We build ground stations for laser links with satellites. We need a two-axis tracking turntable with an 800 mm mirror telescope that follows each pass.

1. Volume: 12 a year. Aim for EUR 150,000 each in parts and labour, without mirrors and control cabinet.
2. Our maker is a sheet-metal and machining shop. No patterns, moulds or dies will be paid for.
3. Telescope: 800 mm aperture, at most 20 % of its area blocked. Output between f/6 and f/7, focusing 140 to 190 mm behind the receiver's mounting face, with remote focus.
4. Receiver: 120 mm pilot, six M5 screws and one 8 mm dowel on a 218 mm circle. It is up to 500 mm long and 300 mm across, must clear at every elevation, and needs 24 V, 5 A and Ethernet.
5. Rated payload: 250 kg, which is the telescope itself, up to 20 mm out of balance.
6. Travel between end stops: ±280° azimuth, -5° to 95° elevation. Power must cut before a stop is hit.
7. Speed: 10°/s azimuth, 5°/s elevation. Acceleration: 3°/s².
8. Pointing within 10 arc seconds, repeatable to 2.
9. Track in 10 m/s wind. Without power, hold still in 18 m/s. The mirror is covered when idle, and the cover works in 12 m/s.
10. Site: retractable roof, -15 to 50 °C, dust and dew.
11. Room: 1.6 m clear radius, 3.7 m height, 1,250 x 1,000 mm of floor that may be 3 mm out of level.
12. Mass: at most 1,400 kg. Lifted by forklift, tines 120 x 50 mm, spreading to 1,100 mm overall.
13. The cabinet stands apart. Its cables plug in at the base, and no plug may fit the wrong socket.
14. Both axes can be locked for service.

The designer's answer:

**What the pass and the wind demand**

1. **Elevation torque.** Imbalance takes 250 x 9.81 x 0.02 = 49 N m. With the covers open, I estimate the wind's area times lever at 0.9 m³; at 10 m/s the pressure is 60 Pa, so 54 N m. The whole turning inertia is estimated at 272 kg m², so 3°/s² takes at most 14 N m. Together that is 117 N m. A motor of 130 N m rated and 300 N m peak leaves 13 N m for seals, bearings and cable drag.

2. **Azimuth torque.** A level base takes imbalance off this axis, which leaves 68 N m and the friction of a 360 mm seal. The motor gives 200 N m, 450 N m peak.

**Carrying the telescope**

3. **A fork, not a single arm.** One arm 723 mm from the tube's middle would carry 250 x 9.81 x 0.723 = 1,770 N m at all times. With two arms these moments cancel at the azimuth bearing.

4. **Axis height 1,850 mm.** The receiver's far corner sweeps √(860² + 150²) = 873 mm. The crossbeam's hatch lies at 842 mm, so 135 mm remain.

5. **Welded sheet, mostly 5 mm, for the fork.** A casting needs a pattern, and a fork milled from solid wastes most of its block. The arms are closed boxes 114 mm thick, tapering from 486 mm deep at the beam to 269 mm at the drums.

**Ten arc seconds without gears**

6. **Direct drive on both axes.** On a gear of 200 mm radius, 10 arc seconds are 0.01 mm, and tooth play would use that up. Frameless motors on the shafts need no gears. Absolute 26-bit rings sit on the driven shafts and resolve 0.02 arc seconds.

7. **One elevation motor.** It covers the torque if friction stays under 13 N m. A second would add a motor and its cabling, against the cost aim. The other drum holds the brake.

8. **Bearings.** A crossed roller bearing of 210 x 380 mm carries azimuth. Even the whole machine's 12 kN is far below its 281 kN static rating. A ball bearing 192 mm lower steadies the shaft. In elevation, a crossed roller bearing locates the drive side and a ball bearing floats on the idle side. About 1,080 mm of aluminium between steel arms changes by 1,080 x 11.6e-6 x 35 = 0.44 mm over 35 K, which would load two fixed bearings.

**More than one turn, and stopping in time**

9. **Slip ring.** Cables in a shaft about 300 mm long would twist nearly 1° per millimetre at 280°. A slip ring in the 100 mm bore avoids that. Elevation turns only 100°, so its cables pass through a 60 mm bore and twist there by 50° each way.

10. **Lost-motion stop.** A fixed stop allows less than one turn. A striker on the shaft therefore pushes a ring that turns 109.9° each way before a buffer. Switches trip 5° before the azimuth buffers and 3° before the elevation ones.

11. **Spring-applied brakes, 200 N m on azimuth.** From 10°/s the azimuth energy is ½ x 272 x 0.1745² = 4.1 J, or 1.2° of braking. A 0.1 s delay adds 1°, inside the 5°.

**An open tube and a clean mirror**

12. **Truss, not a closed tube.** Eight struts show 8 x 0.045 x 0.88 = 0.32 m² to the wind; a 950 mm tube of that length shows 0.84 m². Carbon fibre keeps focus: aluminium struts would grow 0.02 mm per kelvin.

13. **Optics.** Mirror radii of 3,600 and 1,700 mm, 1,252 mm apart, give f/6.3 and a focus 166 mm behind the back plate. The 316 mm secondary baffle blocks 15.6 %; vanes and their ends bring it to about 17.5 %.

14. **Primary mirror.** Its 75 kg rests on nine acetal pads on three rockers, 82 N of weight each at zenith. At the horizon it hangs on two pads in its bore, 520 N each from its weight. Spherical bearings let the three pads of each rocker share its load.

15. **Focus.** The secondary moves ±5 mm on three 12 mm rods, with bushes 115 mm apart. About 8 kg moves, or 80 N, against the stepper's 140 N.

16. **Two hinged half covers.** Each needs 4 N m for weight and an estimated 6.4 N m at 12 m/s. The self-locking gear motor gives 16 N m.

**Standing, lifting and plugging in**

17. **Base.** The two cross tubes are also the fork pockets, 870 mm between centres and 190 mm wide inside, with 86 mm clear over the foot studs. Wedges of 8° moving ±14 mm lift each foot ±2 mm. At 18 m/s I estimate the overturning moment at 930 N m; 1,200 kg on feet 278 mm from the middle resists with 3,270 N m.

18. **Electrics.** The closed bay between the tubes holds a junction board that draws out with the connector panel. Eight sockets differ in size, key or insert. Motors, brakes, read heads and the telescope's sensors have their own plugs, so each can be changed without rewiring; a limit switch is changed with its lead.

**Making twelve a year**

- Base, fork and tub: mainly laser-cut plate, bent or rolled where needed, and welded; the base also has sawn sections. Bearing and mating seats are finished after welding.
- Main shafts, drums, output flange, hubs and bearing housings: turned, then drilled in jigs. The main shafts are 42CrMo4, the drums S355, the drum shells and trunnions aluminium.
- Saddles: routed from aluminium plate. Back plate: cut by laser, with its pilot and dowel slot routed.
- Hinge cradles, driver box and node blocks: milled.
- Top ring: square tube bent in two halves and welded.
- Gaskets, pan and hatch: laser-cut flat blanks. The mirror cover leaves are also bent, and the pedestal's inspection cover is rolled.
- Bought: motors, bearings, encoders, brakes, slip ring, seals, mirrors, carbon tubes, gear motors and connectors.

**Order of assembly**

1. Weld, finish and paint the frames; level the base.
2. Build the azimuth unit on the bench and bolt it down.
3. Lower the fork onto its 280 mm pilot; one dowel clocks it.
4. Build both elevation units into the fork's drums: first shaft and bearing, then the trunnion with its saddle, then motor or brake.
5. Build and align the telescope on the bench.
6. Lower it between the saddles and screw it up. With both trunnions running true, ream and fit the dowels.
7. Plug in, close the bay and hatch, balance, and test the stops.

For service, the mirror comes out backward on its plate. Drum covers and hatch have jacking threads.

**Check against the brief**

1. Cost: not costed; parts and labour have yet to be priced against the EUR 150,000. The welded fork, single elevation motor and flat laser-cut parts serve it.
2. Maker: met if the top ring's square tube can be bent on tools already at hand; no other piece needs a pattern, mould or die of its own.
3. Optics: met by calculation: 17.5 % blocked, f/6.3, 166 mm, motorised focus.
4. Receiver: met; pilot, M5 threads and dowel hole as asked, 135 mm clearance, and a 24 V, 6 A supply with Ethernet.
5. Payload: to be tested. The elevation motor has only 13 N m left for friction, which must be added up for seals, bearings and cables at -15 °C, and the telescope is still to be weighed. The telescope takes practically all 250 kg, so a receiver stays within the rating only as far as it replaces the 13 kg of balance weights; the buyer must be asked for its mass.
6. Travel: met between buffers. Switches trip at ±275°, -2° and 92°; the cabinet must cut the power on their signal.
7. Speed and acceleration: torque suffices by calculation on azimuth; on elevation that hangs on the friction sum of point 5. Both to be tested.
8. Pointing: neither the 10 arc seconds nor the 2 is shown; an error budget for fork, bearings, encoders, heat and wind comes first, then tests. The secondary may tilt by about 8 arc seconds from zenith to horizon, which must be mapped.
9. Wind: tracking and cover drive to be tested. Holding without power at 18 m/s, or 194 Pa, is missed if the covers are left open: elevation then needs 0.9 x 194 + 49 = 224 N m, and the brake gives 200. With the covers shut, at an estimated 0.65 m³, it needs 175 N m. The elevation brake must be a stronger one, rated above 224 N m with a margin for wear and for my wind estimate; its fit in the drum, its coil current and its price have to be worked out. The 200 N m brake clears the cables beside it by only 6 mm, and its coil already takes 3.5 A of the 4 A that the pins of its socket at the base carry. The model that follows still has the 200 N m brake, and can't be released until this is changed. With the covers open, azimuth needs 0.9 x 194 = 175 N m of its brake's 200, which isn't sure until the wind load is properly calculated.
10. Climate: to be tested. The covers keep most dust off but do not seal; 6 mm stays open between them and 5 mm round the central baffle. Seals for these gaps, or dry air for the purge ports, have to be designed in, and the bought parts' temperature ratings checked.
11. Room: met; 1,446 mm radius, 3,296 mm height, 1,110 x 900 mm of floor, 4 mm of levelling range.
12. Mass: my budget is 1,050 kg, but the pieces add up to about 1,200 kg. Both are under 1,400 kg; to be weighed. The tines fit the 190 x 86 mm pockets, at 990 mm overall.
13. Plugs: met at the base, where all eight sockets differ. On the telescope, the two covers' plugs can be swapped, and so can each cover's two sensor plugs; they need different codings.
14. Locks: met, at one azimuth and with the tube level only; whether the elevation lock holds with the mirror out is still to be calculated.

One further trade-off: an open cover stands only about 15 mm from the truss, so its stops are hard nylon.

design.py (build123d, millimetres) builds the pieces and their assembly, and ends with product, the parts list, where each made piece names the folder of its shop programs. Its other words: bodies: what moves as one, the first standing still; joins: how the copies of a body hold; joints: a tree, each at 0 in the pose drawn; stops: copies that meet at the end of a range; couples: gears, screws, belts and cables; followers: pushed along until they touch; cables: drawn only; order: each copy with the way it comes from, and how far; show: about six seconds of the product at work; pushed: stays until it is moved on; yearly: how many are made in a year; spec: the ratings, loads, sizes and flows of such a product; drives: what moves each axis; tools: tool points with their payload. Part 1 of 6:

FILE: design.py
"""A two-axis direct-drive tracking turntable with its 800 mm telescope.

Pieces of one stack are drawn at their stations along its axis, so that they share its screw patterns:
pedestal and fork over the floor, drums and shafts out from the middle of the elevation axis, the telescope along its tube.
"""
import math
from functools import cache
from typing import NamedTuple

from build123d import *


# ---------------------------------------------------------------- screw patterns

PITCH = {3: 0.5, 4: 0.7, 5: 0.8, 6: 1, 8: 1.25, 10: 1.5, 12: 1.75, 16: 2, 20: 2.5}
CLEARANCE = {3: 3.4, 4: 4.5, 5: 5.5, 6: 6.6, 8: 9, 10: 11, 12: 13.5, 16: 17.5}  # ISO 273 medium
COUNTERBORE = {3: 6.5, 4: 8, 5: 10, 6: 11, 8: 14, 10: 18, 12: 20, 16: 26}
HEAD = {3: 5.5, 4: 7, 5: 8.5, 6: 10, 8: 13, 10: 16, 12: 18, 16: 24}  # ISO 4762
KEY = {3: 2.5, 4: 3, 5: 4, 6: 5, 8: 6, 10: 8, 12: 10, 16: 14}
PILOT_PLAY, WIDE_PLAY, BEARING_PLAY, DOWEL_PLAY, PRESS = 0.04, 0.12, 0.02, 0.03, 0.03  # wide: pilots over 250 across, and those in milled bores
WELD_GAP, WELD_BEVEL, EDGE = 0.1, 4, 0.8
HERE, OVER, HALF_TURN = Location(), Rot(180, 0, 0), Rot(0, 0, 180)


class Screws(NamedTuple):
    """Thread, length, the thickness that they clamp, and the places under their heads."""
    m: int
    length: float
    grip: float
    places: list
    kind: str = "ISO4762"


class Socket(NamedTuple):
    """A circular socket: its shell, its panel thread of pitch 1.5, the angle of its key, and its insert."""
    shell: int
    thread: int
    key: int
    insert: str


class Plug(NamedTuple):
    """A cable plug: the thread of pitch 1 in its ring and that thread's length, its diameter, its length beyond the socket, and the arm of an angled one."""
    m: int
    reach: int
    d: int
    length: int
    arm: int = 0


M8_PLUG, M12_PLUG, M23_PLUG = Plug(8, 6, 10, 26), Plug(12, 8, 15, 38), Plug(23, 10, 26, 62)
M8_ANGLED, M12_ANGLED, M23_ANGLED = Plug(8, 6, 10, 18, 20), Plug(12, 8, 15, 22, 28), Plug(23, 10, 26, 50, 40)
SMALL_PINS, PINS_H, POWER_PINS = 8, 12, 22  # how far the sockets of M8, M12 and M23 stand out of their units


def facing(point, way, across=None):
    """A place at point whose z looks along way."""
    return Plane(origin=point, x_dir=across, z_dir=way).location


def around(count, start=0):
    return [Rot(0, 0, start + k * 360 / count) for k in range(count)]


def circle(d, count, z, start=0, turn=HERE):
    return [a * Pos(d / 2, 0, z) * turn for a in around(count, start)]


def radial(d, count, z, start=0):
    return circle(d, count, z, start, Rot(0, 90, 0))


def corners(x, y, z, turn=HERE):
    return [Pos(i * x, j * y, z) * turn for i in (1, -1) for j in (1, -1)]


def within(frames, places):
    return [frame * place for frame in frames for place in places]


def sin(degrees):
    return math.sin(math.radians(degrees))


def cos(degrees):
    return math.cos(math.radians(degrees))


def tan(degrees):
    return math.tan(math.radians(degrees))


# ---------------------------------------------------------------- axes

SITE = Rot(0, 0, 90)  # how the whole stands on the floor; within it the elevation axis lies along x
AXIS_Z = 1850
ELEVATION = 59.5
AZ_TRAVEL, EL_LOW, EL_HIGH = 280, -5, 95
AZ_WARNING, EL_WARNING = 5, 3  # the switches trip so far before the buffers
TUBE = Pos(0, 0, AXIS_Z) * Rot(90 - ELEVATION, 0, 0)
DRIVE, IDLE = (Pos(0, 0, AXIS_Z) * facing((0, 0, 0), (x, 0, 0), (0, 0, 1)) for x in (1, -1))
TUBE_SIDES = [facing((0, 0, 0), (x, 0, 0), (0, 0, 1)) for x in (1, -1)]
DRIVE_SHAFT, IDLE_SHAFT = SHAFTS = within([TUBE], TUBE_SIDES)
DRUMS, BOTH = [DRIVE, IDLE], [HERE, HALF_TURN]

# ---------------------------------------------------------------- base and levellers

DECK_L, DECK_W, DECK_T, DECK_Z, DECK_HOLE = 1110, 750, 20, 265, 484
BEAM_W, BEAM_H, BEAM_WALL, BEAM_L, BEAM_X = 200, 120, 5, 730, 435
BEAM_Z = DECK_Z - DECK_T - BEAM_H
BAY = BEAM_X - BEAM_W / 2
RAIL_T, PAD_T, PAD_L, PAN_T = 10, 20, 174, 2
# The bay between the cross tubes holds the electrics: its seams are welded tight, pan and panel lie on foam, and the pedestal is bedded in sealant
GASKET_FREE, GASKET_T, LEDGE_W, LEDGE_T, LEDGE_L = 3, 2, 25, 4, BEAM_L - 2 * RAIL_T
LEDGE, PAN_TOP, PAN_W = Pos(BAY, 0, BEAM_Z) * HALF_TURN, BEAM_Z - GASKET_T, 2 * BAY - 4
FIXTURE_M, FIXTURE_THREAD, FIXTURE_DEPTH = 12, 12, 15  # blind
FIXTURE_HOLES = [p for x in (355, 535) for y in (237, 345) for p in corners(x, y, DECK_Z)] + corners(97, 345, DECK_Z)
# It is lifted by a fork in the cross tubes, or by slings round both drums, over its centre of mass; the deck takes no eye bolts.
TIE_DOWN_D, TIE_DOWNS = 20, corners(450, 72, DECK_Z)
DRAIN_D, BREATHER_D = 6, 12
FOOT_X, FOOT_Y = 473, (BEAM_L - PAD_L) / 2
FEET = [turn * Pos(x, FOOT_Y, 0) for turn in BOTH for x in (FOOT_X, -FOOT_X)]
SOLE_W, SOLE_T, SOLE_HEEL, SOLE_TOE, SOLE_BEVEL = 140, 25, -126, 137, 5
LUG_T, LUG_R, JACK_Z = 25, 38, 44
WEDGE_L, WEDGE_W, WEDGE_Z, WEDGE_SLOPE, WEDGE_TRAVEL, WEDGE_SLOT = 180, 100, 75, 8, 28, 22  # lifts 2 mm each way
STUD_M, STUD_L, STUD_Z, STUD_HOLE = 16, 150, 154, 18
JACK_SCREWS = Screws(16, 110, SOLE_TOE + LUG_T - WEDGE_L / 2, [facing((0, SOLE_TOE + LUG_T, JACK_Z), (0, 1, 0))], "ISO4017")
PAN_PITCH = 120
RAIL_HOLES = [turn * Pos(PAN_PITCH * (k - 2.5), (BEAM_L - RAIL_T) / 2, PAN_TOP - PAN_T) * OVER for turn in BOTH for k in range(6)]
LEDGE_HOLES = [turn * Pos(BAY - 15, PAN_PITCH * (k - 2), PAN_TOP - PAN_T) * OVER for turn in BOTH for k in range(5)]
PAN_SCREWS = Screws(5, 10, PAN_T + GASKET_T, RAIL_HOLES + LEDGE_HOLES, "ISO7380")
PANEL_L, PANEL_H, PANEL_T, PANEL_Z, PANEL_WINDOW = 560, 104, 6, 182, (510, 60)
PANEL_BACK = BEAM_L / 2 + GASKET_T
PANEL_Y = PANEL_BACK + PANEL_T
PANEL_SCREWS = Screws(5, 16, PANEL_T + GASKET_T, [facing((134 * k, PANEL_Y, PANEL_Z + z), (0, 1, 0)) for k in range(-2, 3) for z in (-42, 42)])
PANEL_SOCKETS = {  # no plug fits another's socket
    "Brake socket": Socket(17, 16, 0, "9 pins, 60 V 4 A"),
    "Tube socket": Socket(12, 16, 135, "coding B, 5 pins, 60 V 4 A"),
    "Azimuth motor socket": Socket(23, 20, 0, "coding 1, 6 pins, 600 V 20 A"),
    "Elevation motor socket": Socket(23, 20, 80, "coding 2, 6 pins, 600 V 20 A"),
    "Elevation encoder socket": Socket(12, 16, 45, "coding A, 12 pins, 30 V 1.5 A"),
    "Azimuth encoder socket": Socket(12, 16, 45, "coding A, 8 pins, 30 V 2 A"),
    "User socket": Socket(12, 16, 225, "coding Y, 30 V 6 A and Ethernet"),
    "Azimuth brake socket": Socket(12, 16, 90, "coding T, 4 pins, 63 V 12 A"),
}
SOCKET_X, SOCKET_PITCH, SOCKET_TAIL = -80, 45, 22
SOCKETS = [facing((SOCKET_X + SOCKET_PITCH * k, PANEL_Y, PANEL_Z), (0, 1, 0)) for k in range(len(PANEL_SOCKETS))]
LUG_RING, LUG_STRIP, LUG_BARREL, LUG_END, LOCK_WASHER_T = 12, 0.8, 4, 15, 1.6  # earth terminals
BASE_BOND = facing((-295, BEAM_L / 2 - RAIL_T, 215), (0, -1, 0), (1, 0, 0))
SITE_EARTH = facing((305, BEAM_L / 2, PANEL_Z), (0, 1, 0))  # earths the frame whatever is plugged in
EARTH_SCREWS = Screws(8, 10, 1.6, [Pos(0, 0, 1.6)])
BOND_SCREWS = Screws(6, 12, 2 * LUG_STRIP + LOCK_WASHER_T, [Pos(0, 0, 2 * LUG_STRIP + LOCK_WASHER_T)])
BOARD_T, BOARD_CORNER, STANDOFF_H, STANDOFF_STUD = 1.6, 3, 12, 6
JUNCTION_SIZE, JUNCTION_HOLES, JUNCTION_SPACER = (120, 80), (54, 34), 6
SHELF_W, SHELF_L, SHELF_T, SHELF_X, SHELF_Z = 130, 105, 2, -185, 160  # it draws out with the panel
JUNCTION = Pos(SHELF_X, PANEL_BACK - SHELF_L + JUNCTION_SIZE[1] / 2 + 5, SHELF_Z + JUNCTION_SPACER)
JUNCTION_TERMINALS = [(x, 10 - JUNCTION_SIZE[1] / 2) for x in (40, 20, 0, -20, -40)] + [(JUNCTION_SIZE[0] / 2 - 10, 0)]
JUNCTION_POSTS = within([JUNCTION], corners(*JUNCTION_HOLES, -JUNCTION_SPACER))
GUARD_SIZE, GUARD_T, GUARD_LIFT = (130, 90), 2, 20  # a clear roof over the board
GUARD_POSTS = within([JUNCTION], corners(*JUNCTION_HOLES, BOARD_T))
JUNCTION_SCREWS = Screws(3, 6, GUARD_T, within(GUARD_POSTS, [Pos(0, 0, GUARD_LIFT + GUARD_T)]))

# ---------------------------------------------------------------- azimuth unit

PEDESTAL_D, PEDESTAL_BORE, BARREL_TOP, SEAT_TOP, FORK_Z = 480, 440, 440, 520, 528
FLANGE_D, FLANGE_T = 564, 25
FOOT_SCREWS = Screws(16, 45, FLANGE_T, circle(520, 12, DECK_Z + FLANGE_T, 15))
PEDESTAL_PORT, PORT_THREAD = facing((0, -PEDESTAL_D / 2, 315), (0, -1, 0)), 20
SERVICE_AT, SERVICE_ARC, SERVICE_H, SERVICE_T = Rot(0, 0, -60) * Pos(0, 0, 390), 24, 80, 8  # the inspection cover on the barrel
SERVICE_HOLE, SERVICE_HOLE_D = radial(PEDESTAL_D, 1, 0), 50
SERVICE_SCREWS = Screws(5, 16, SERVICE_T, [p for a in (-9, 9) for z in (-28, 28) for p in radial(PEDESTAL_D + 2 * SERVICE_T, 1, z, a)], "ISO7380")


class Slewing(NamedTuple):
    """A bolted crossed roller bearing."""
    bore: int
    outer: int
    width: int
    pitch: float
    roller: float
    count: int
    inner_circle: int
    outer_circle: int
    m: int
    sink: float


class Motor(NamedTuple):
    """A frameless torque motor; the rotor lies midway along the stator."""
    outer: int
    gap: int
    length: int
    active: int
    bore: int
    poles: int


class Buffer(NamedTuple):
    """A buffer on a threaded stud."""
    d: int
    h: int
    m: int
    stud: int


AZ_BEARING, AZ_BEARING_Z = Slewing(210, 380, 40, 297.3, 16, 16, 240, 350, 12, 13), 456
AZ_BEARING_TOP = AZ_BEARING_Z + AZ_BEARING.width
NIPPLE_M, NIPPLE_L = 8, 10
AZ_NIPPLE = facing((PEDESTAL_D / 2, 0, AZ_BEARING_Z + AZ_BEARING.width / 2), (1, 0, 0))
AZ_MOTOR, AZ_STATOR_TOP = Motor(360, 280, 110, 70, 160, 44), 432
AZ_STATOR_Z = AZ_STATOR_TOP - AZ_MOTOR.length
AZ_ROTOR_Z = AZ_STATOR_Z + (AZ_MOTOR.length - AZ_MOTOR.active) / 2
ROTOR_WEB, AIR_GAP = 15, 1
AZ_SEAL = (360, 400, 20)  # DIN 3760
LABYRINTH_D, SKIRT_D, FORK_PILOT, HUB_D, HUB_T, HUB_LAND = 410, 440, 280, 380, 20, 12
PILOT_TOP, AZ_SHAFT_D, AZ_SHAFT_TOP, AZ_SHAFT_PILOT, AZ_BORE = FORK_Z + 10, 204, 480, 130, 100
STEADY, STEADY_Z = (150, 190, 20), 274  # ball bearing 61830
STEADY_RACE = STEADY[1] + BEARING_PLAY
CIRCLIP_GROOVE, CIRCLIP_T, CIRCLIP_SLOT = 145, 4, 4.15  # DIN 471 150 x 4
LOWER_Z, LOWER_TOP, STOP_BED_D, STOP_BOSS_D, LEAD_HOLE_R, LEAD_HOLE_D = 245, 270, 260, 220, 167, 40
AZ_POWER = Pos(0, LEAD_HOLE_R, AZ_STATOR_Z - POWER_PINS) * OVER
ENCODER_T, READ_HEIGHT, READ_GAP = 10, 31, 0.8
AZ_ENCODER, AZ_ENCODER_Z = (120, 200), LOWER_Z - READ_HEIGHT + ENCODER_T / 2
AZ_HEAD = Rot(0, 0, 45) * Pos(AZ_ENCODER[1] / 2 + READ_GAP, 0, LOWER_Z) * OVER
HEAD_SCREWS = Screws(4, 16, 8, [Pos(25, y, 8) for y in (-11, 11)])
HEAD_W = 36
HEAD_PINS = facing((8.5, HEAD_W / 2 + SMALL_PINS, 26), (0, 1, 0))
DISC_D, DISC_T, DISC_Z, DISC_RECESS, PAD_GAP = 300, 8, 195, 3, 0.2
AZ_SHAFT_END = DISC_Z + DISC_T - DISC_RECESS
DISC_SCREWS = Screws(5, 16, DISC_T - DISC_RECESS, circle(110, 12, DISC_Z, 15, OVER))
CALIPER, CALIPER_R, CALIPER_W, CALIPER_FOOT, CALIPER_Z, MAGNET_D = Rot(0, 0, -90), (112, 186, 212), 96, 15, 137, 84
CALIPER_SCREWS = Screws(10, 35, CALIPER_FOOT, [Pos(199, y, LOWER_Z - CALIPER_FOOT) * OVER for y in (-32, 32)])
CALIPER_PINS = facing((170, MAGNET_D / 2 + PINS_H, 165), (0, 1, 0))
STOP_LIFT, STOP_T, STOP_LUG_W, STOP_RING_D, AZ_STOP_R = 10, 20, 30, 300, 180
STOP_RING_Z, STOP_RING_T = LOWER_TOP + STOP_LIFT, STOP_T - 1  # the ring is ground to its thickness, so that it turns freely under its keeper
KEEPER_Z, KEEPER_T, KEEPER_D = STOP_RING_Z + STOP_RING_T + 0.3, 5, (194, 234)
DOG_D, DOG_L, DOG_R = 20, 60, 128
STRIKER_T, STRIKER_W, STRIKER_D, STRIKER_R = 10, 24, 206, 138
RING_TRAVEL = AZ_TRAVEL - 180 + math.degrees(math.asin((STRIKER_W + DOG_D) / 2 / DOG_R))
BLOCK_L, BLOCK_W, BLOCK_H, BUFFER, BUFFER_Z = 45, 30, 40, Buffer(30, 20, 8, 20), 24
BLOCK_SCREWS = Screws(8, 55, BLOCK_H, [Pos(x, 0, BLOCK_H) for x in (-13, 13)])
BUFFER_SEAT = facing((0, -BLOCK_W / 2, BUFFER_Z), (0, -1, 0))
BLOCK_BACK = STOP_LUG_W / 2 + BUFFER.h + BLOCK_W / 2
RING_BLOCK_R, RING_BUFFER_R, RETURN_R = (152, 208), 190, 163
RING_BLOCK_SCREWS = BLOCK_SCREWS._replace(places=[Pos(r, 0, BLOCK_H) for r in (178, 201)])
RETURN_M, RETURN_L, RETURN_PIN, RETURN_STROKE, RETURN_PROUD = 16, 98, 8, 30, 16  # pushes the ring back 9 degrees from the buffer
SWITCH_L, SWITCH_W, SWITCH_H, SWITCH_LEAD = 32, 20, 8, 29
SWITCH_SCREWS = Screws(3, 10, 4, [Pos(10, y, 4) for y in (-5.5, 5.5)])


def stop_blocks(middle, travel, r, z):
    """Where the blocks stand whose buffers a lug meets at both ends of its travel."""
    return [Rot(0, 0, middle + way * travel) * Pos(r, way * BLOCK_BACK, z) * turn for way, turn in zip((1, -1), BOTH)]


def ring_block_face(r, way=1):
    """A place on that side of a ring block which looks at the lug."""
    return facing((r, -way * BLOCK_W / 2, BLOCK_H / 2), (0, -way, 0))


def limit_switches(middle, travel, r, z):
    return [Rot(0, 0, middle + way * travel) * Pos(r, way * STOP_LUG_W / 2, z) for way in (1, -1)]


AZ_BLOCKS = [Rot(0, 0, -90 + way * RING_TRAVEL) * Pos(0, way * BLOCK_BACK, LOWER_TOP) for way in (1, -1)]
AZ_BUFFERS = [block * ring_block_face(RING_BUFFER_R, way) for block, way in zip(AZ_BLOCKS, (1, -1))]
RETURNS = [block * ring_block_face(RETURN_R, way) * Pos(0, 0, RETURN_PROUD) for block, way in zip(AZ_BLOCKS, (1, -1))]
AZ_SWITCHES = limit_switches(-90, RING_TRAVEL - AZ_WARNING, AZ_STOP_R, LOWER_TOP)
BARREL_CIRCLE = (PEDESTAL_D + PEDESTAL_BORE) / 2
SEAT_SCREWS = Screws(8, 70, 55, circle(BARREL_CIRCLE, 12, BARREL_TOP + 55, 15))
LOWER_SCREWS = Screws(8, 35, DECK_Z - LOWER_Z, circle(BARREL_CIRCLE, 12, LOWER_Z, 15, OVER))
AZ_STATOR_SCREWS = Screws(8, 25, 14, circle(340, 8, AZ_STATOR_TOP + 14, 11.25))
AZ_OUTER_SCREWS = Screws(12, 45, AZ_BEARING.width - AZ_BEARING.sink, circle(AZ_BEARING.outer_circle, AZ_BEARING.count, AZ_BEARING_TOP - AZ_BEARING.sink))
AZ_INNER_SCREWS = Screws(12, 45, 24, circle(AZ_BEARING.inner_circle, AZ_BEARING.count, AZ_BEARING_TOP + 24))
AZ_SHAFT_SCREWS = Screws(10, 40, 24, circle(168, 8, AZ_SHAFT_TOP + 24))
AZ_ROTOR_CIRCLE = 182
AZ_ROTOR_SCREWS = Screws(8, 40, STRIKER_T + ROTOR_WEB, circle(AZ_ROTOR_CIRCLE, 8, AZ_ROTOR_Z - STRIKER_T, 22.5, OVER))
AZ_ROTOR_JACKS = circle(AZ_ROTOR_CIRCLE, 4, AZ_ROTOR_Z + ROTOR_WEB)
AZ_ENCODER_SCREWS = Screws(4, 16, ENCODER_T, circle(135, 6, AZ_ENCODER_Z - ENCODER_T, 0, OVER))
KEEPER_SCREWS = Screws(4, 12, KEEPER_T, circle(206, 6, KEEPER_Z + KEEPER_T))
HOUSING_SCREWS = Screws(6, 35, LOWER_TOP - LOWER_Z, circle(205, 6, LOWER_Z, 15, OVER))
FORK_SCREWS = Screws(12, 35, HUB_T, circle(320, 12, FORK_Z + HUB_T, 15))
FORK_DOWEL, FORK_DOWELS = (12, 30), circle(320, 1, FORK_Z, 90)  # the pilot centres, one dowel clocks
LOCK_PLAY = 1.5  # both locks bridge welded pieces
AZ_LOCK_Z, PLUNGER_PIN, PLUNGER_THREAD, PLUNGER_M = 480, 12, 33, 20
AZ_LOCK = facing((0, PEDESTAL_D / 2 + 1 + PLUNGER_THREAD, AZ_LOCK_Z), (0, 1, 0))
SLIP_D, SLIP_SHAFT, SLIP_BORE, SLIP_FLANGE_D, SLIP_PLATE_D, SLIP_T = 86, 40, 12.7, 140, 270, 8
SLIP_Z, SLIP_LEAD_R, SLIP_PLUG_R, SLIP_PLUG_H = PILOT_TOP + SLIP_T, 21, 38, 45
SLIP_PLUGS = {0: 15, 45: 26, 90: 17, 135: 21, 180: 11, 225: 12, 270: 9, 315: 19}  # their diameters by angle; no two are alike
SLIP_PLATE_SCREWS = Screws(5, 16, SLIP_T, circle(AZ_BEARING.inner_circle, 4, SLIP_Z, 180 / AZ_BEARING.count))
SLIP_FLANGE_SCREWS = Screws(5, 16, SLIP_T, circle(124, 4, SLIP_Z + SLIP_T, 22.5))
HANGER_R, HANGER_L, CARRIER_T, CARRIER_W, CARRIER_HOLE = 165, 60, 5, 50, 56
CARRIER_Z = LOWER_Z - HANGER_L - CARRIER_T
HANGER_SCREWS = Screws(6, 80, CARRIER_T + HANGER_L, circle(2 * HANGER_R, 2, CARRIER_Z, 0, OVER))
SLIP_FOOT_SCREWS = Screws(5, 12, CARRIER_T, circle(72, 4, CARRIER_Z, 22.5, OVER))

# ---------------------------------------------------------------- fork

PLATE, BEND_R, FLOOR_T = 5, 6, 12
ARM_OUT, ARM_IN, FORK_Y, KNEE_Z, ARM_TAPER = 780, 666, 243, 840, 7
KEEL_X, CHIN, HAUNCH_X, HAUNCH_Z, ARM_TOP, CHEEK_TOP = 390, (735, 755), 465, 1035, 1724.5, 1725.3
OUTER_PATH = [(KEEL_X, FORK_Z), CHIN, (ARM_OUT, KNEE_Z), (ARM_OUT, ARM_TOP)]
INNER_PATH = [(ARM_IN, ARM_TOP), (ARM_IN, HAUNCH_Z), (HAUNCH_X, KNEE_Z)]
INSIDE_Y = FORK_Y - PLATE
OUTER_HOLES = [facing((ARM_OUT, y, z), (1, 0, 0)) for y in (-68, 68) for z in (1147, 1411)]
INNER_HOLES = [facing((ARM_IN, y, z), (-1, 0, 0)) for y in (-50, 50) for z in (1234, 1329)]
FACE_HOLES = [facing((way * x, -FORK_Y, z), (0, -1, 0)) for way in (-1, 1) for x in (152, 248) for z in (627, 723)]
SKIN_HOLE, SKIN_HOLES = 8, within(BOTH, FACE_HOLES + OUTER_HOLES + INNER_HOLES)
FORK_DRAINS = corners(205, 215, FORK_Z)
CHEEKS = [turn * facing((0, -FORK_Y, KNEE_Z), (0, -cos(ARM_TAPER), sin(ARM_TAPER)), (1, 0, 0)) * Pos(0, 0, -PLATE / 2) * flip for turn in BOTH for flip in (HERE, Rot(0, 180, 0))]
WEB_X, WEB_T, WEB_WINDOWS = (235, 375), 4, {745: (220, 110), 620: (220, 80)}  # the windows by height
RIB_Z, RIB_WINDOW = (1060, 1480), (70, 140)
HATCH_D, HATCH_RING, HATCH_T, HATCH_CIRCLE = 420, (360, 456), 5, 390
HATCH_TOP = KNEE_Z - PLATE + GASKET_T + HATCH_T
HATCH_SCREWS = Screws(5, 16, HATCH_T + GASKET_T, circle(HATCH_CIRCLE, 8, HATCH_TOP), "ISO10642")
HATCH_JACKS = circle(HATCH_CIRCLE, 2, HATCH_TOP, 22.5)  # two of its screws go in here to lift it
FORK_BOND = Rot(0, 0, 270) * Pos(160, 0, FORK_Z + HUB_T) * HALF_TURN
BRACKET_W, BRACKET_T, BRACKET_TOP = 60, 20, 590
PLUNGER_NUT = facing((0, FORK_Y + BRACKET_T, AZ_LOCK_Z), (0, 1, 0))

# ---------------------------------------------------------------- elevation units

DRUM_D, DRUM_BORE, DRUM_IN, DRUM_SEAM, SHELL_END, COVER_T = 360, 320, 660, 790, 940, 10
DRUM_CIRCLE = (DRUM_D + DRUM_BORE) / 2
DRUM_LEAD_Z, DRUM_LEAD_D = 742, 50
DRUM_LEAD = facing((-DRUM_D / 2, 0, DRUM_LEAD_Z), (-1, 0, 0))
EL_SEAL, DRUM_LIP = (115, 140, 12), 128  # DIN 3760
EL_BEARING, EL_BEARING_Z, DRIVE_WEB = Slewing(115, 240, 28, 178, 11.2, 12, 139, 217, 8, 8.6), 680, 700
EL_BEARING_TOP, EL_RACE, EL_LEDGE = EL_BEARING_Z + EL_BEARING.width, EL_BEARING.outer + PILOT_PLAY, EL_BEARING.pitch + 18
EL_NIPPLE = facing((0, -DRUM_D / 2, EL_BEARING_Z + EL_BEARING.width / 2), (0, -1, 0))
FLOATING_Z, IDLE_FLOOR, IDLE_WEB = 694, 676, 714
EL_MOTOR, EL_STATOR_Z, SHELL_WEB, SHELL_HOLE, SHELL_LEAD_R = Motor(290, 220, 110, 80, 80, 32), 816, 802, 210, 131
SHELL_LEAD_D, SHELL_LEAD_ANGLES, EL_POWER_ANGLE = 28, (173, 187), 225  # each hole passes a plug beside another cable
EL_POWER = Rot(0, 0, EL_POWER_ANGLE) * Pos(SHELL_LEAD_R, 0, EL_STATOR_Z - POWER_PINS) * Rot(0, 0, -112) * OVER
EL_ROTOR_Z = EL_STATOR_Z + (EL_MOTOR.length - EL_MOTOR.active) / 2
NOSE_Z, EL_BORE, EL_SHAFT_D = 540, 60, 120
EL_ENCODER, EL_ENCODER_Z = (160, 240), DRIVE_WEB + READ_HEIGHT - ENCODER_T / 2
EL_HEAD = Rot(0, 0, 135) * Pos(EL_ENCODER[1] / 2 + READ_GAP, 0, DRIVE_WEB)
BRAKE_D, BRAKE_L, BRAKE_FLANGE, BRAKE_DISC, BRAKE_HUB = 236, 80, 14, 212, 128
BRAKE_PINS = Rot(0, 0, 240) * Pos(100, 0, EL_STATOR_Z + BRAKE_L + PINS_H) * Rot(0, 0, -100)
EL_STOP_R, EL_STRIKER_D, EL_STRIKER_Z, EL_MIDDLE = 120, 164, IDLE_WEB + STOP_LIFT, (EL_LOW + EL_HIGH) / 2
EL_BLOCKS = stop_blocks(0, EL_HIGH - EL_MIDDLE, EL_STOP_R, IDLE_WEB)
EL_SWITCHES = limit_switches(0, EL_HIGH - EL_MIDDLE - EL_WARNING, EL_STOP_R, IDLE_WEB)
CORD, CORD_GROOVE, CORD_DEPTH, DRUM_SPIGOT = 3, 4, 2.3, 12
CORD_Z = [end - DRUM_SPIGOT / 2 for end in (DRUM_SEAM, SHELL_END)]
COVER_SCREWS = Screws(5, 16, 4.5, circle(DRUM_CIRCLE, 8, SHELL_END + 4.5))
COVER_JACKS = circle(DRUM_CIRCLE, 2, SHELL_END + COVER_T, 101.25)  # two of its screws go in here to push it off
SHELL_SCREWS = Screws(8, 80, 65, circle(DRUM_CIRCLE, 8, DRUM_SEAM + 65, 22.5))
EL_STATOR_SCREWS = Screws(8, 25, EL_STATOR_Z - SHELL_WEB, circle(270, 8, SHELL_WEB, 22.5, OVER))
EL_ROTOR_CIRCLE = 100
EL_ROTOR_SCREWS = Screws(8, 30, ROTOR_WEB, circle(EL_ROTOR_CIRCLE, 8, EL_ROTOR_Z + ROTOR_WEB))
EL_ROTOR_JACKS = circle(EL_ROTOR_CIRCLE, 4, EL_ROTOR_Z + ROTOR_WEB, 22.5)
EL_OUTER_SCREWS = Screws(8, 30, EL_BEARING.width - EL_BEARING.sink, circle(EL_BEARING.outer_circle, EL_BEARING.count, EL_BEARING_TOP - EL_BEARING.sink))
EL_COLLAR_TOP = EL_ENCODER_Z + 8
EL_INNER_SCREWS = Screws(8, 45, EL_COLLAR_TOP - EL_BEARING_TOP, circle(EL_BEARING.inner_circle, EL_BEARING.count, EL_COLLAR_TOP))
EL_ENCODER_SCREWS = Screws(4, 16, ENCODER_T, circle(175, 6, EL_ENCODER_Z + ENCODER_T, 15))
EL_STRIKER_SCREWS = Screws(6, 30, STOP_T, circle(136, 6, EL_STRIKER_Z + STOP_T, EL_MIDDLE + 30))
LOCK_L, LOCK_W, LOCK_TOP, LOCK_R, LOCK_BEVEL, BOLT_D, BOLT_PLAY, BOLT_THROW = 120, 50, 236, 196, 2, 16, 0.06, 22
HANDLE_Z, HANDLE_M, BOLT_CORD_Z = DRUM_IN + 102, 8, DRUM_IN + 38
LEAD_IN_L, LEAD_IN_ANGLE = 2, 20  # for the bolt's O-ring, to ISO 3601-2
LOCK_SCREWS = Screws(5, 55, 46, [facing((DRUM_D / 2 + 46, y, DRUM_IN + z), (1, 0, 0)) for y in (-17, 17) for z in (12, 62)])
HANDLE_SEAT = facing((LOCK_R, -BOLT_D / 2, HANDLE_Z), (0, -1, 0))

# ---------------------------------------------------------------- telescope

TUB_D, TUB_WALL, TUB_BACK, TUB_TOP, TUB_PLATE = 950, 8, -360, 170, 20
TUB_FLOOR, TUB_FOOT, TUB_RIM = TUB_BACK + TUB_PLATE, TUB_BACK + 2 * TUB_PLATE, TUB_TOP - TUB_PLATE
TOP_HALF, TOP_CORNER, APERTURE = 480, 145, 806
SADDLE_W, SADDLE_T, SADDLE_TOP, TRUNNION_PILOT = 250, 30, 228, 160
SADDLE_Z = TOP_HALF + SADDLE_T
TRUNNION_D, TRUNNION_FOOT, TRUNNION_RIM, TRUNNION_BORE, TRUNNION_WEB, TRUNNION_END, RIM_T = 330, 244, 350, 314, 555, 655, 12
SADDLE_SEATS = TUB_RIM + TUB_PLATE / 2, TUB_FLOOR + TUB_PLATE / 2
SADDLE_EARS = (50, 390)  # they carry the front screws and dowel clear of trunnion and lock lug
SADDLE_SCREWS = Screws(8, 40, 21, [Pos(w, way * y, TOP_HALF + 21) for w, ys in zip(SADDLE_SEATS, ((132, 154), (95, 115))) for y in ys for way in (-1, 1)])
# The saddles are screwed to the tub with both trunnions running true; only then is each dowel's hole, tilted clear of the fork, drilled and reamed 8 H7 through saddle and tub at one go
SADDLE_DOWEL, SADDLE_DOWELS = (8, 40), [Pos(w, y, TOP_HALF) for w, y in zip(SADDLE_SEATS, (178, -70))]
SADDLE_WINDOW, SADDLE_WINDOW_AT, CABLE_WAY_W, CABLE_WAY_DEPTH, SOCKET_WALL = (160, 170), -225, 36, 20, 12  # the groove passes a plug
PAYLOAD_SOCKET = facing((TUB_BACK, 0, TOP_HALF + SADDLE_T / 2), (-1, 0, 0))
PAYLOAD_PINS = Pos(0, 0, -SOCKET_WALL - PINS_H) * OVER
TRUNNION_SCREWS = Screws(10, 50, 30, circle(220, 12, SADDLE_Z + 30, 15))
NOSE_SCREWS = Screws(10, 55, 40, circle(88, 8, NOSE_Z - 40, 22.5, OVER))
BUNG_D, BUNG_L, BUNG_GRIP, TRUNNION_THROAT, BORE_CAP_T = 56, 20, 1, 50, 10  # the cables' seal goes in and out through the idle shaft's bore
BUNG_SEAT, BUNG_HOLES = Pos(0, 0, NOSE_Z - BORE_CAP_T), [(0, -12.5, 8), (0, 12.5, 8), (16, 0, 3.5)]
TUBE_BOND = Pos(-200, 105, SADDLE_Z) * Rot(0, 0, -90)
TUBE_BOND_SCREWS = Screws(6, 12, LUG_STRIP + LOCK_WASHER_T, [TUBE_BOND * Pos(0, 0, LUG_STRIP + LOCK_WASHER_T)])
SMALL_DOWEL, TRUNNION_DOWELS, NOSE_DOWELS = (8, 20), [Pos(110, 0, SADDLE_Z)], [Pos(44, 0, NOSE_Z)]
MIRROR_D, MIRROR_HOLE, MIRROR_Z, MIRROR_T, MIRROR_R, MIRROR_LAND = 800, 200, -290, 75, 3600, 240
BACK_BORE, BACK_CIRCLE = 850, 900  # the mirror comes out backward on its plate
BACK_SCREWS, BACK_DOWELS = Screws(8, 35, TUB_PLATE, circle(BACK_CIRCLE, 12, TUB_BACK, 15, OVER)), circle(BACK_CIRCLE, 2, TUB_FLOOR, 90)
DOWEL_SLOT_L, DOWEL_SLOT_DEPTH = 12, 12  # a dowel locates the cell, and a pilot the trunnion; each is clocked by a dowel in a radial slot that gives 2 each way
LAND_Z, CUSHION_FREE, CUSHION_T, PORT_D, PORT_COVER_D, PORT_COVER_T, PORT_CIRCLE = -235, 10, 7, 120, 240, 4, 218
COLLAR_Z, COLLAR_T, COLLAR_SPIGOT = LAND_Z + CUSHION_T, 10, 25
MIRROR_HUB_D, HUB_BORE, HUB_TURN, MIRROR_MIDDLE = 176, 140, Rot(0, 0, 45), -257.5
HUB_CIRCLE, SIDE_PAD_D, SIDE_PAD_SINK, SIDE_PAD_CROWN = (MIRROR_HUB_D + HUB_BORE) / 2, 24, 1.5, 95
# The mirror hangs on two pads in the plane of its centre of mass; a squeezed buffer keeps it on them past the zenith.
SIDE_PADS = radial(MIRROR_HUB_D - 2 * SIDE_PAD_SINK, 4, MIRROR_MIDDLE)[:2]
HUB_BUFFER, HUB_BUFFER_AT = Buffer(20, 15, 6, 18), radial(MIRROR_HUB_D, 1, MIRROR_MIDDLE, 225)[0]
POST_D, POST_H, POST_NECK, ROCKER_T, ROCKER_R, PAD_D, PAD_STEM = 25, 31, 13, 10, 241, 36, 10
PIVOT_BORE, PIVOT_D, PIVOT_L, PIVOT_RING, PIVOT_BALL, PIVOT_WASHER_T = 10, 19, 9, 6, 16, 1.6  # spherical plain bearing ISO 12240-1 GE 10
PIVOT_Z, PIVOT_TOP, PIVOT_SEAT = (PIVOT_RING - PIVOT_L) / 2, (PIVOT_RING + PIVOT_L) / 2, PIVOT_D - PRESS
ADJUSTER_M, ADJUSTER_L, ADJUSTER_HEAD, ADJUSTER_LIFT = 16, 35, 8, 3  # hollow screws under the posts aim the mirror
ROCKER_Z = TUB_FLOOR + ADJUSTER_LIFT + POST_H
ROCKERS = circle(2 * ROCKER_R, 3, ROCKER_Z, 90)
ADJUSTERS = within(ROCKERS, [Pos(0, 0, -POST_H - ADJUSTER_L) * OVER])
ADJUSTER_NUTS = within(ROCKERS, [Pos(0, 0, TUB_BACK - ROCKER_Z) * OVER])
ROCKER_PADS = [Pos(-72, 0, ROCKER_T), Pos(36, 160, ROCKER_T), Pos(36, -160, ROCKER_T)]
POST_SCREWS = Screws(6, 50, ADJUSTER_L + ADJUSTER_HEAD, within(ADJUSTERS, [Pos(0, 0, ADJUSTER_HEAD)]))
ROCKER_SCREWS = Screws(6, 12, PIVOT_WASHER_T + 0.5, [Pos(0, 0, PIVOT_TOP + PIVOT_WASHER_T)], "ISO7380")
GUIDE_PIN, GUIDE_AT, GUIDE_HOLE, GUIDE_SINK = (6, 55), Pos(20, 100), 8, 12  # loose in the rocker, it only keeps that from turning
GUIDES = within(ROCKERS, [GUIDE_AT * Pos(0, 0, TUB_FLOOR - ROCKER_Z)])
HUB_SCREWS = Screws(6, 25, 13, circle(HUB_CIRCLE, 6, TUB_FLOOR - 13, 0, OVER))
PORT_SCREWS = Screws(5, 12, PORT_COVER_T, circle(PORT_CIRCLE, 6, TUB_BACK - PORT_COVER_T, 30, OVER))
PORT_DOWELS = circle(PORT_CIRCLE, 1, TUB_BACK)  # with the port as its pilot, this locates the receiver
COLLAR_SCREWS = Screws(6, 30, 18, circle(HUB_CIRCLE, 6, COLLAR_Z + 18))
BAFFLE_D, BAFFLE_BORE, BAFFLE_WALL, BAFFLE_TOP, BEZEL_H, BEZEL_SPIGOT, WINDOW_D, WINDOW_T, BED_T = 200, 192, 3, 458, 14, 15, 188, 6, 3
WINDOW_CLEAR, WINDOW_SEAT, WINDOW_BED = WINDOW_D - 14, WINDOW_D + 3, BAFFLE_TOP - WINDOW_T - BED_T
BAFFLE_SCREWS = Screws(4, 10, BAFFLE_WALL, radial(BAFFLE_D, 3, COLLAR_Z + COLLAR_T + COLLAR_SPIGOT / 2, 30), "ISO7380")
WEIGHT_SIZE, WEIGHT_T, WEIGHTS = (300, 140), 20, [a * Pos(0, 340, TUB_BACK) * OVER for a in BOTH]
WEIGHT_SCREWS = Screws(10, 35, WEIGHT_T, [Pos(x, 0, WEIGHT_T) for x in (-80, 80)])


def on_wall(angle, w):
    """A place on the tub's wall: x round it, y along the tube, z outward."""
    return Rot(0, 0, angle) * facing((TUB_D / 2, 0, w), (1, 0, 0), (0, 1, 0))


PURGE_PORTS, INDICATOR = [on_wall(-93, -23), on_wall(-93, -139)], on_wall(-93, -81)
TUB_EARTH = on_wall(-88, 123)  # a spare earth point for instruments
WALL_SCREWS = Screws(6, 8, 0, [on_wall(-136, w) for w in (12, -79)], "ISO7380")  # they blank two spare mounting points
TRIM, TRIM_SIZE = on_wall(-57, -158), (40, 86)
TRIM_SCREWS = Screws(6, 20, 13, [Pos(0, y, 13) for y in (-25, 25)])
BOX_ANGLE, BOX_Z, BOX_L, BOX_W, BOX_H, BOX_FLOOR, BOX_WALL, LID_T = -148, -30, 170, 130, 47, 6, 5, 4
BOX = on_wall(BOX_ANGLE, BOX_Z)
LID_CORD, LID_GROOVE, LID_GROOVE_DEPTH, SEAL_WASHER_T = 1.78, 2.5, 1.35, 1
BOX_SCREWS = Screws(5, 16, 7.7 + SEAL_WASHER_T, corners(40, 40, BOX_FLOOR + SEAL_WASHER_T))
LID_SCREWS = Screws(4, 12, LID_T, corners(BOX_L / 2 - 7, BOX_W / 2 - 7, BOX_H + LID_T))
DRIVER_SIZE, DRIVER_HOLES, DRIVER_Z = (136, 96), (62, 42), BOX_FLOOR + STANDOFF_H
DRIVER_POSTS = corners(*DRIVER_HOLES, BOX_FLOOR)
DRIVER_SCREWS = Screws(3, 6, BOARD_T, corners(*DRIVER_HOLES, DRIVER_Z + BOARD_T))
PLUG_THREAD, PLUG_TAIL, PLUG_L, PLUG_Z = 16, 12, 46, 32
PLUGS = [facing((x, BOX_W / 2, PLUG_Z), (0, 1, 0)) for x in (-35, -8, 19)] + [facing((25, -BOX_W / 2, PLUG_Z), (0, -1, 0))]
DRIVER_TERMINALS = [(p.position.X, math.copysign(DRIVER_SIZE[1] / 2 - 7, p.position.Y)) for p in PLUGS]
WALL_LEADS = [on_wall(BOX_ANGLE + math.degrees(p.position.X / (TUB_D / 2 + PLUG_Z)), BOX_Z + 155) for p in PLUGS[:3]]
GROMMET_D, LEAD_D = 20, 5  # the holes pass the leads' plugs

REST_D, REST_T, LEAF_T, LEAF_D, LEAF_GAP, LEAF_NOTCH, LEAF_LIP = 826, 12, 2, 824, 3, 210, 14
LEAF_Z, LIP_SPAN = TUB_TOP + REST_T, (LEAF_NOTCH / 2 + 5, LEAF_D / 2 - 12)
COVER_ANGLES = (45, 225)
COVERS = [Rot(0, 0, a) for a in COVER_ANGLES]
HINGE_X, HINGE_Z, HINGE_D, HINGE_BUSH, LEAF_TRAVEL = 440, 225, 16, 18, 90
CRADLE_X, CRADLE_Y, CRADLE_TOP, CRADLE_FLOOR, CRADLE_BACK, CRADLE_CHEEKS, CRADLE_R = (420, 500), (-195, 125), 260, 8, 10, (12, 10), 9
CRADLE_SCREWS = Screws(6, 20, CRADLE_FLOOR, [Pos(470, y, TUB_TOP + CRADLE_FLOOR) for y in (-150, -20, 95)])
GEARMOTOR = facing((HINGE_X, CRADLE_Y[1], HINGE_Z), (0, -1, 0), (-1, 0, 0))
# A leaf takes 4 N m for its weight, and 10 N m in a wind of 15 m/s, 18 at 20 m/s; the gear motor's clutch slips at 28 N m, before key, pins or leaf yield.
GEARBOX_SIZE, GEARBOX_AT, GEARBOX_L, GEARBOX_PILOT, PILOT_H = (76, 64), (-13, 4), 45, 25, 2
CAN_D, CAN_L, CAN_DROP, HOLLOW_D, HOLLOW_BORE = 42, 70, 15, 20, 14
CAN_END = GEARBOX_AT[0] - GEARBOX_SIZE[0] / 2 - CAN_L
GEARMOTOR_PINS = Pos(CAN_END + 12, CAN_DROP, (CAN_D - GEARBOX_L) / 2 + SMALL_PINS + 2)
GEARMOTOR_SCREWS = Screws(5, 55, GEARBOX_L, [Pos(x, y, -GEARBOX_L) * OVER for x in (-35, 13) for y in (-20, 20)])
KEY_W, KEY_L, KEYWAY_SHAFT, KEYWAY_HUB = 5, 25, 3, 2.3  # DIN 6885 A
KEY_AT = facing((0, KEYWAY_SHAFT - HOLLOW_BORE / 2, -14), (0, -1, 0), (0, 0, 1))
END_WASHER_T = 1.6
END_SCREWS = Screws(6, 12, END_WASHER_T + 1, [Pos(0, 0, -GEARBOX_L - 1 - END_WASHER_T) * OVER])  # draws the hollow shaft onto the hinge shaft's shoulder
ARM_T, ARM_HUB, ARM_TIP, ARM_HEEL, ARMS = 10, 16, 150, 405, [Pos(0, y, 0) for y in (-90, 90)]
LEAF_BUFFER, EAR_W, EAR_AT = Buffer(20, 15, 6, 10), 20, 22  # the stops of the open leaves: hard, so that a leaf stays off the truss while its clutch slips
LEAF_BUFFERS = within(ARMS, [facing((CRADLE_X[1] - CRADLE_BACK, 0, HINGE_Z + EAR_AT), (-1, 0, 0))])
ARM_SCREWS = Screws(4, 10, LEAF_T, [Pos(x, 0, LEAF_Z) * OVER for x in (205, 295, 385)], "ISO7380")
ARM_PIN, ARM_PIN_HOLE, ARM_PIN_AT = (5, 30), 4.98, Pos(HINGE_X, 0, HINGE_Z)
SENSOR_M, SENSOR_GAP, COVER_SENSOR_L, FOCUS_SENSOR_L = 8, 1, 30, 60
FLAG_W, FLAG_R, FLAG_SWEEP, FLAG_LEAD = 12, 31, 25, 12  # its edge is over one sensor when shut, over the other when open
FLAG = Pos(0, CRADLE_Y[0] + CRADLE_CHEEKS[0] + SENSOR_GAP + ARM_T / 2, 0)
COVER_SENSORS = [facing((HINGE_X + FLAG_SWEEP * cos(a), CRADLE_Y[0] + CRADLE_CHEEKS[0], HINGE_Z + FLAG_SWEEP * sin(a)), (0, -1, 0), (1, 0, 0)) for a in (FLAG_LEAD, -LEAF_TRAVEL - FLAG_LEAD)]
SPLITTER_SIZE, SPLITTER_H, SPLITTER_Z = (60, 40), 20, 215  # it parts each cover's lead among motor and sensors
SPLITTER = facing((CRADLE_X[1], -135, SPLITTER_Z), (1, 0, 0), (0, 1, 0))
SPLITTER_PINS = facing((-SPLITTER_SIZE[0] / 2 - PINS_H, 0, SPLITTER_H / 2), (-1, 0, 0))
SPLITTER_SCREWS = Screws(4, 30, SPLITTER_H, [Pos(x, 0, SPLITTER_H) for x in (-10, 20)])
COVER_LEAD_ANGLE, FOCUS_LEAD_ANGLE, TOP_LEAD_R = -32, 146, 450
TOP_LEADS = [Rot(0, 0, a) * Pos(TOP_LEAD_R, 0, TUB_TOP) for a in (*[a + COVER_LEAD_ANGLE for a in COVER_ANGLES], FOCUS_LEAD_ANGLE)]
# Within the tub the leads are clipped under the top plate, 37 outside the beam, at most 115 apart
P_CLIP_W, P_CLIP_T, P_CLIP_EYE, P_CLIP_END, P_CLIP_R = 10, 1.2, 8, 13, 440  # eye and end: from the side of the cable
P_CLIP_AXIS, P_CLIP_LEGS = LEAD_D / 2 + P_CLIP_T, 2 * P_CLIP_T
COVER_CLIP_ANGLES, FOCUS_CLIP_ANGLES = range(225, 361, 15), range(198, 155, -14)
TUB_CLIPS = [Rot(0, 0, a) * Pos(P_CLIP_R, 0, TUB_RIM) * Rot(0, 180, 0) for a in (*COVER_CLIP_ANGLES, *FOCUS_CLIP_ANGLES)]
CRADLE_CLIP = facing((CRADLE_X[1], 0, SPLITTER_Z), (1, 0, 0), (0, 0, 1))
SADDLE_CLIP, SUPPLY_LEAD_D = Pos(SADDLE_WINDOW_AT, -SADDLE_WINDOW[1] / 2 - 8, SADDLE_Z), 8  # holds the driver box's cable where it leaves the saddle
CLIP_SCREWS, SADDLE_CLIP_SCREWS = (Screws(4, 10, P_CLIP_LEGS, [Pos(d / 2 + P_CLIP_EYE, 0, P_CLIP_LEGS)], "ISO7380") for d in (LEAD_D, SUPPLY_LEAD_D))

NODE_L, NODE_W, NODE_H, BALL_D, BALL_FLAT = 125, 50, 35, 36, 14
RING_D, RING_W, RING_WALL, RING_Z, RING_SEAM, CLEAT_T, CLEAT_L = 946, 65, 4, 1122, -45, 6, 180
FOOT_BALL, HEAD_BALL = Vector(406, 356, TUB_TOP + NODE_H + BALL_FLAT), Vector(445, 65, RING_Z - CLEAT_T - BALL_FLAT)
STRUT_D, STRUT_BORE, FERRULE_Z, FERRULE_T, FERRULE_PLUG = 45, 41, 16, 10, 40
STRUT_SPAN = (HEAD_BALL - FOOT_BALL).length
STRUT_LEAN = (HEAD_BALL - FOOT_BALL).get_angle(Vector(0, 0, 1))
STRUT_SEAT = FERRULE_Z + FERRULE_T
STRUT_L = STRUT_SPAN - 2 * STRUT_SEAT
NODE = Rot(0, 0, -45) * Pos(0, (FOOT_BALL.X + FOOT_BALL.Y) * sin(45), TUB_TOP)
NODE_SCREWS = Screws(10, 70, TUB_PLATE + NODE_H, [Pos(x, y, TUB_RIM) * OVER for x, y in ((FOOT_BALL.X, FOOT_BALL.Y), (FOOT_BALL.Y, FOOT_BALL.X))])
RING_SCREWS = Screws(10, 25, RING_WALL + CLEAT_T, [Pos(HEAD_BALL.X, y, RING_Z + RING_WALL) for y in (HEAD_BALL.Y, -HEAD_BALL.Y)])
QUARTERS, SPIDER_Z, RING_IN = around(4), RING_Z + RING_W / 2, RING_D / 2 - RING_W
CLEAT = Pos(RING_D / 2 + CLEAT_T, 0, RING_Z - CLEAT_T) * HALF_TURN
WASHER_D, WASHER_T = 30, 2.5  # ISO 7093 M10
SLEEVE_D, SLEEVE_BORE, SHIM_T, SHIM_R = 16, 11, 1, RING_IN - 0.1  # shims are chosen to centre the spider
VANE_SCREWS = Screws(10, 90, RING_D / 2 + CLEAT_T + WASHER_T - SHIM_R + SHIM_T, [facing((RING_D / 2 + CLEAT_T + WASHER_T, 0, SPIDER_Z), (1, 0, 0))])

SLEEVE = facing((RING_D / 2, 0, SPIDER_Z), (1, 0, 0))
VANE_T, VANE_END_D, VANE_END_L, VANE_SLOT = 6, 25, 55, 20
SPIDER_HUB_D, SPIDER_BORE, SPIDER_MOUTH, SPIDER_FOOT, SPIDER_TOP = 132, 100, 102, 1120, 1310
VANE_END = facing((SHIM_R - SHIM_T, 0, SPIDER_Z), (1, 0, 0), (0, 0, 1))
VANE_TIP = VANE_END.position.X - VANE_END_L + VANE_SLOT
VANE_OUTLINE = [(SPIDER_HUB_D / 2, 1145), (VANE_TIP, 1135), (VANE_TIP, 1185), (SPIDER_HUB_D / 2 + 20, 1322), (SPIDER_HUB_D / 2 + 4, 1322), (SPIDER_HUB_D / 2, SPIDER_TOP)]
VANE_WINDOWS = [[(88, 1297), (88, 1185), (206, 1241)], [(122, 1165), (340, 1160), (232, 1218)]]
MOUNT_TOP, MOUNT_BOSS, CAP_D, CAP_TOP, SPIGOT_H = 1322, 104, 116, 1445, 5
HOLDER_D, HOLDER_T, HOOD_D, HOOD_Z, HOOD_TOP = 300, 12, 316, 950, 1010
HOLDER_Z, SPIDER_CIRCLE = SPIDER_FOOT - HOLDER_T, (SPIDER_HUB_D + SPIDER_BORE) / 2
HOLDER_SCREWS = Screws(6, 25, HOLDER_T, circle(SPIDER_CIRCLE, 4, HOLDER_Z, 45, OVER))
HOOD_SCREWS = Screws(4, 20, HOLDER_T, circle(288, 12, SPIDER_FOOT, 15))
MOUNT_SCREWS = Screws(5, 16, 6, circle(SPIDER_CIRCLE, 4, SPIDER_TOP + 6, 45))
CAP_SCREWS = Screws(4, 12, (CAP_D - MOUNT_BOSS) / 2, radial(CAP_D, 3, MOUNT_TOP + 8, 105), "ISO7380")
CAP_SPOT_D, CAP_SPOT = 22, 1.2
CAP_LEAD = facing((CAP_SPOT - CAP_D / 2, 0, MOUNT_TOP + 75), (-1, 0, 0), (0, 0, -1))
CAP_PINS = Pos(0, 0, PINS_H + 2)
EDGE_CLIP_L, EDGE_CLIP_GRIP, EDGE_CLIP_WALL, EDGE_CLIP_AXIS = 12, 10, 1.5, 4.5  # they keep the focuser's lead in its vane's shadow
VANE_EDGE = [Vector(-x, 0, z) for x, z in VANE_OUTLINE[2:4]]
EDGE_CLIPS = [facing(VANE_EDGE[0] + (VANE_EDGE[1] - VANE_EDGE[0]) * share, VANE_EDGE[1] - VANE_EDGE[0], (0, 1, 0)) for share in (0.2, 0.5, 0.8)]
FOCUS_TRAVEL, FOCUS_LEAD, STEPPER_SIDE, STEPPER_L, STEPPER_PILOT, LEAD_SCREW_L = 5, 2, 42.3, 40, 22, 100  # NEMA 17, Tr8 x 2
STEPPER_PINS = Pos(10, -12, MOUNT_TOP + STEPPER_L + SMALL_PINS) * HALF_TURN
STEPPER_SCREWS = Screws(3, 20, MOUNT_TOP - SPIDER_TOP + SPIGOT_H, corners(15.5, 15.5, SPIDER_TOP - SPIGOT_H, OVER))
ROD_D, ROD_L, ROD_Z, RODS, BUSH_D, BUSH_L, BOND_PLAY = 12, 200, 1115, circle(68, 3, 0), 21, 30, 0.03  # the play is for retaining compound
BUSH_SEAT, ROD_SEAT = BUSH_D + BOND_PLAY, ROD_D + BOND_PLAY
SLIDE_D, SLIDE_FOOT, SLIDE_TOP, STEM_D, STEM_Z = 96, SPIDER_FOOT + SPIGOT_H + FOCUS_TRAVEL, 1275, 44, 1089
BUSHES = within([Pos(0, 0, SLIDE_FOOT), Pos(0, 0, SLIDE_TOP - BUSH_L)], RODS)
NUT_D, NUT_T, NUT_BARREL, NUT_L = 32, 4, 16, 32
NUT_SCREWS = Screws(3, 10, NUT_T, circle(25, 4, SLIDE_TOP + NUT_T, 45))
FOCUS_SENSOR = Pos(0, 33, SLIDE_TOP + FOCUS_TRAVEL + SENSOR_GAP / 2)  # trips 1.5 before the upper stop
TILT_D, TILT_T, TILT_GAP, TILT_CIRCLE = 200, 10, 18, 170
BACKING_TOP = STEM_Z - TILT_T - TILT_GAP
PUCK_D, PUCK_T, PUCK_NECK, PUCK_LIFT, PUCK_SEAT, PUCK_BOND = 23, 16, 10, 1, 24, 0.2
BLADE_T, BLADE_SPAN, BLADE_ROOM = 2, 60, 10  # each puck stands on a blade that gives 0.06 radially, with 40 N, at 55 C
SECONDARY_D, SECONDARY_T, SECONDARY_BACK = 250, 35, BACKING_TOP - TILT_T - PUCK_LIFT
SECONDARY_R = 1700  # gives f/6.3 and a focus 166 behind the back plate; the beam is 243 across here and 155 at the window
STEM_SCREWS = Screws(5, 20, TILT_T, circle(32, 3, STEM_Z - TILT_T, 0, OVER))
# Each collimation screw pulls against a spring round its own shank, with 340 N, so that neither plate is bent.
PULL_SCREWS = Screws(8, 35, TILT_T + TILT_GAP, circle(TILT_CIRCLE, 3, STEM_Z, 15))
SPRING_D, SPRING_BORE, SPRING_FREE, SPRING_RATE = 15.5, 8.5, 25, 49  # die spring ISO 10243 for a hole of 16 and a rod of 8
PUCK_SCREWS = Screws(5, 16, TILT_T, circle(140, 3, BACKING_TOP, 45))


def strut_places():
    """Each strut's two balls, z along the strut and x toward the side that its flat looks to."""
    places = []
    for a in range(0, 360, 90):
        for way in (1, -1):
            foot, head = (Vector(p.X, way * p.Y, p.Z).rotate(Axis.Z, a) for p in (FOOT_BALL, HEAD_BALL))
            along, down = (head - foot).normalized(), Vector(0, 0, -1)
            across = (down - along * down.dot(along)).normalized()
            places.append((facing(foot, along, across), facing(head, -along, -across)))
    return places


STRUT_FEET, STRUT_HEADS = zip(*strut_places())
FLAT_AT = Rot(0, 180 - STRUT_LEAN, 0) * Pos(0, 0, BALL_FLAT)
CABLE_STRUT, CLIP_AT, CLIP_LEAD = STRUT_FEET[5], 315, -28
TIE_W, TIE_T, TIE_LEAD, TIES_AT = 3.6, 1.2, -(STRUT_D + LEAD_D) / 2, (175, 480, 645, 810)

# ---------------------------------------------------------------- features


def bore(places, d, top, bottom):
    """A hole at each place, between two heights over it."""
    with Locations(*[p * Pos(0, 0, (top + bottom) / 2) for p in places]):
        Cylinder(d / 2, top - bottom, mode=Mode.SUBTRACT)


def clearance_holes(screws, frames=(HERE,), sink=0):
    places = within(frames, screws.places)
    bore(places, CLEARANCE[screws.m], 1, -screws.grip - 1)
    if sink:
        bore(places, COUNTERBORE[screws.m], sink + 1, 0)


def blind_threads(places, m, depth, pitch=None):
    """Tapped two pitches deeper than the screw goes, and drilled two more."""
    pitch = pitch or PITCH[m]
    bore(places, m, 1, -depth - 2 * pitch)
    bore(places, round(m - pitch + 0.01, 1), 0, -depth - 4 * pitch)


def tapped_holes(screws, frames=(HERE,), through=0):
    places = [p * Pos(0, 0, -screws.grip) for p in within(frames, screws.places)]
    if through:
        bore(places, screws.m, 1, -through - 1)
    else:
        blind_threads(places, screws.m, screws.length - screws.grip)


def dowel_holes(places, dowel, tight=0):
    """Reamed half the dowel's length and a little more, to both sides of the joint face."""
    d, length = dowel
    bore(places, d - tight, length / 2 + 2, -length / 2 - 2)


def grease_way(place, length):
    """The thread for a nipple, and the drilling on to a bearing's groove."""
    bore([place], NIPPLE_M, 1, -NIPPLE_L - 3)
    bore([place], round(NIPPLE_M - PITCH[NIPPLE_M] + 0.01, 1), 0, -length - 1)


def pins(place, plug, height):
    """A bought unit's own socket, which ends at place; its coded insert is left out"""
    with Locations(place * Pos(0, 0, -height / 2)):
        Cylinder(plug.m / 2, height)


def half_section(*points, edge=EDGE):
    """The half section of a turned piece from (diameter, station), anticlockwise; outside corners are chamfered by edge, or by a third number."""
    spots, outline = [Vector(p[0] / 2, p[1]) for p in points], []
    for k, here in enumerate(spots):
        back, on = spots[k - 1] - here, spots[(k + 1) % len(spots)] - here
        size = points[k][2] if len(points[k]) > 2 else edge
        if size and here.X and on.cross(back).Z > 0 and abs(back.get_angle(on) - 90) < 1 and min(back.length, on.length) > 2.2 * size:
            outline += [here + back.normalized() * size, here + on.normalized() * size]
        else:
            outline.append(here)
    return Face(Wire.make_polygon([(p.X, 0, p.Y) for p in outline]))


def sleeve(inner, outer, low, high, edge=EDGE):
    return half_section((inner, low), (outer, low), (outer, high), (inner, high), edge=edge)


def folded_section(path, radius):
    """The section of a bent plate that lies to the left of a path in the XZ plane; radius is that of the path's own corners."""
    points = [Vector(*p) for p in path]
    lefts = [(b - a).normalized().rotate(Axis.Z, 90) for a, b in zip(points, points[1:])]
    inner = [p + (a + b) * (PLATE / (1 + a.dot(b))) for p, a, b in zip(points, lefts[:1] + lefts, lefts + lefts[-1:])]
    with BuildSketch(Plane.XZ, mode=Mode.PRIVATE) as section:
        with BuildLine():
            FilletPolyline(*points, radius=radius)
            FilletPolyline(*inner, radius=2 * BEND_R + PLATE - radius)
            Line(points[0], inner[0])
            Line(points[-1], inner[-1])
        make_face()
    return section.sketch
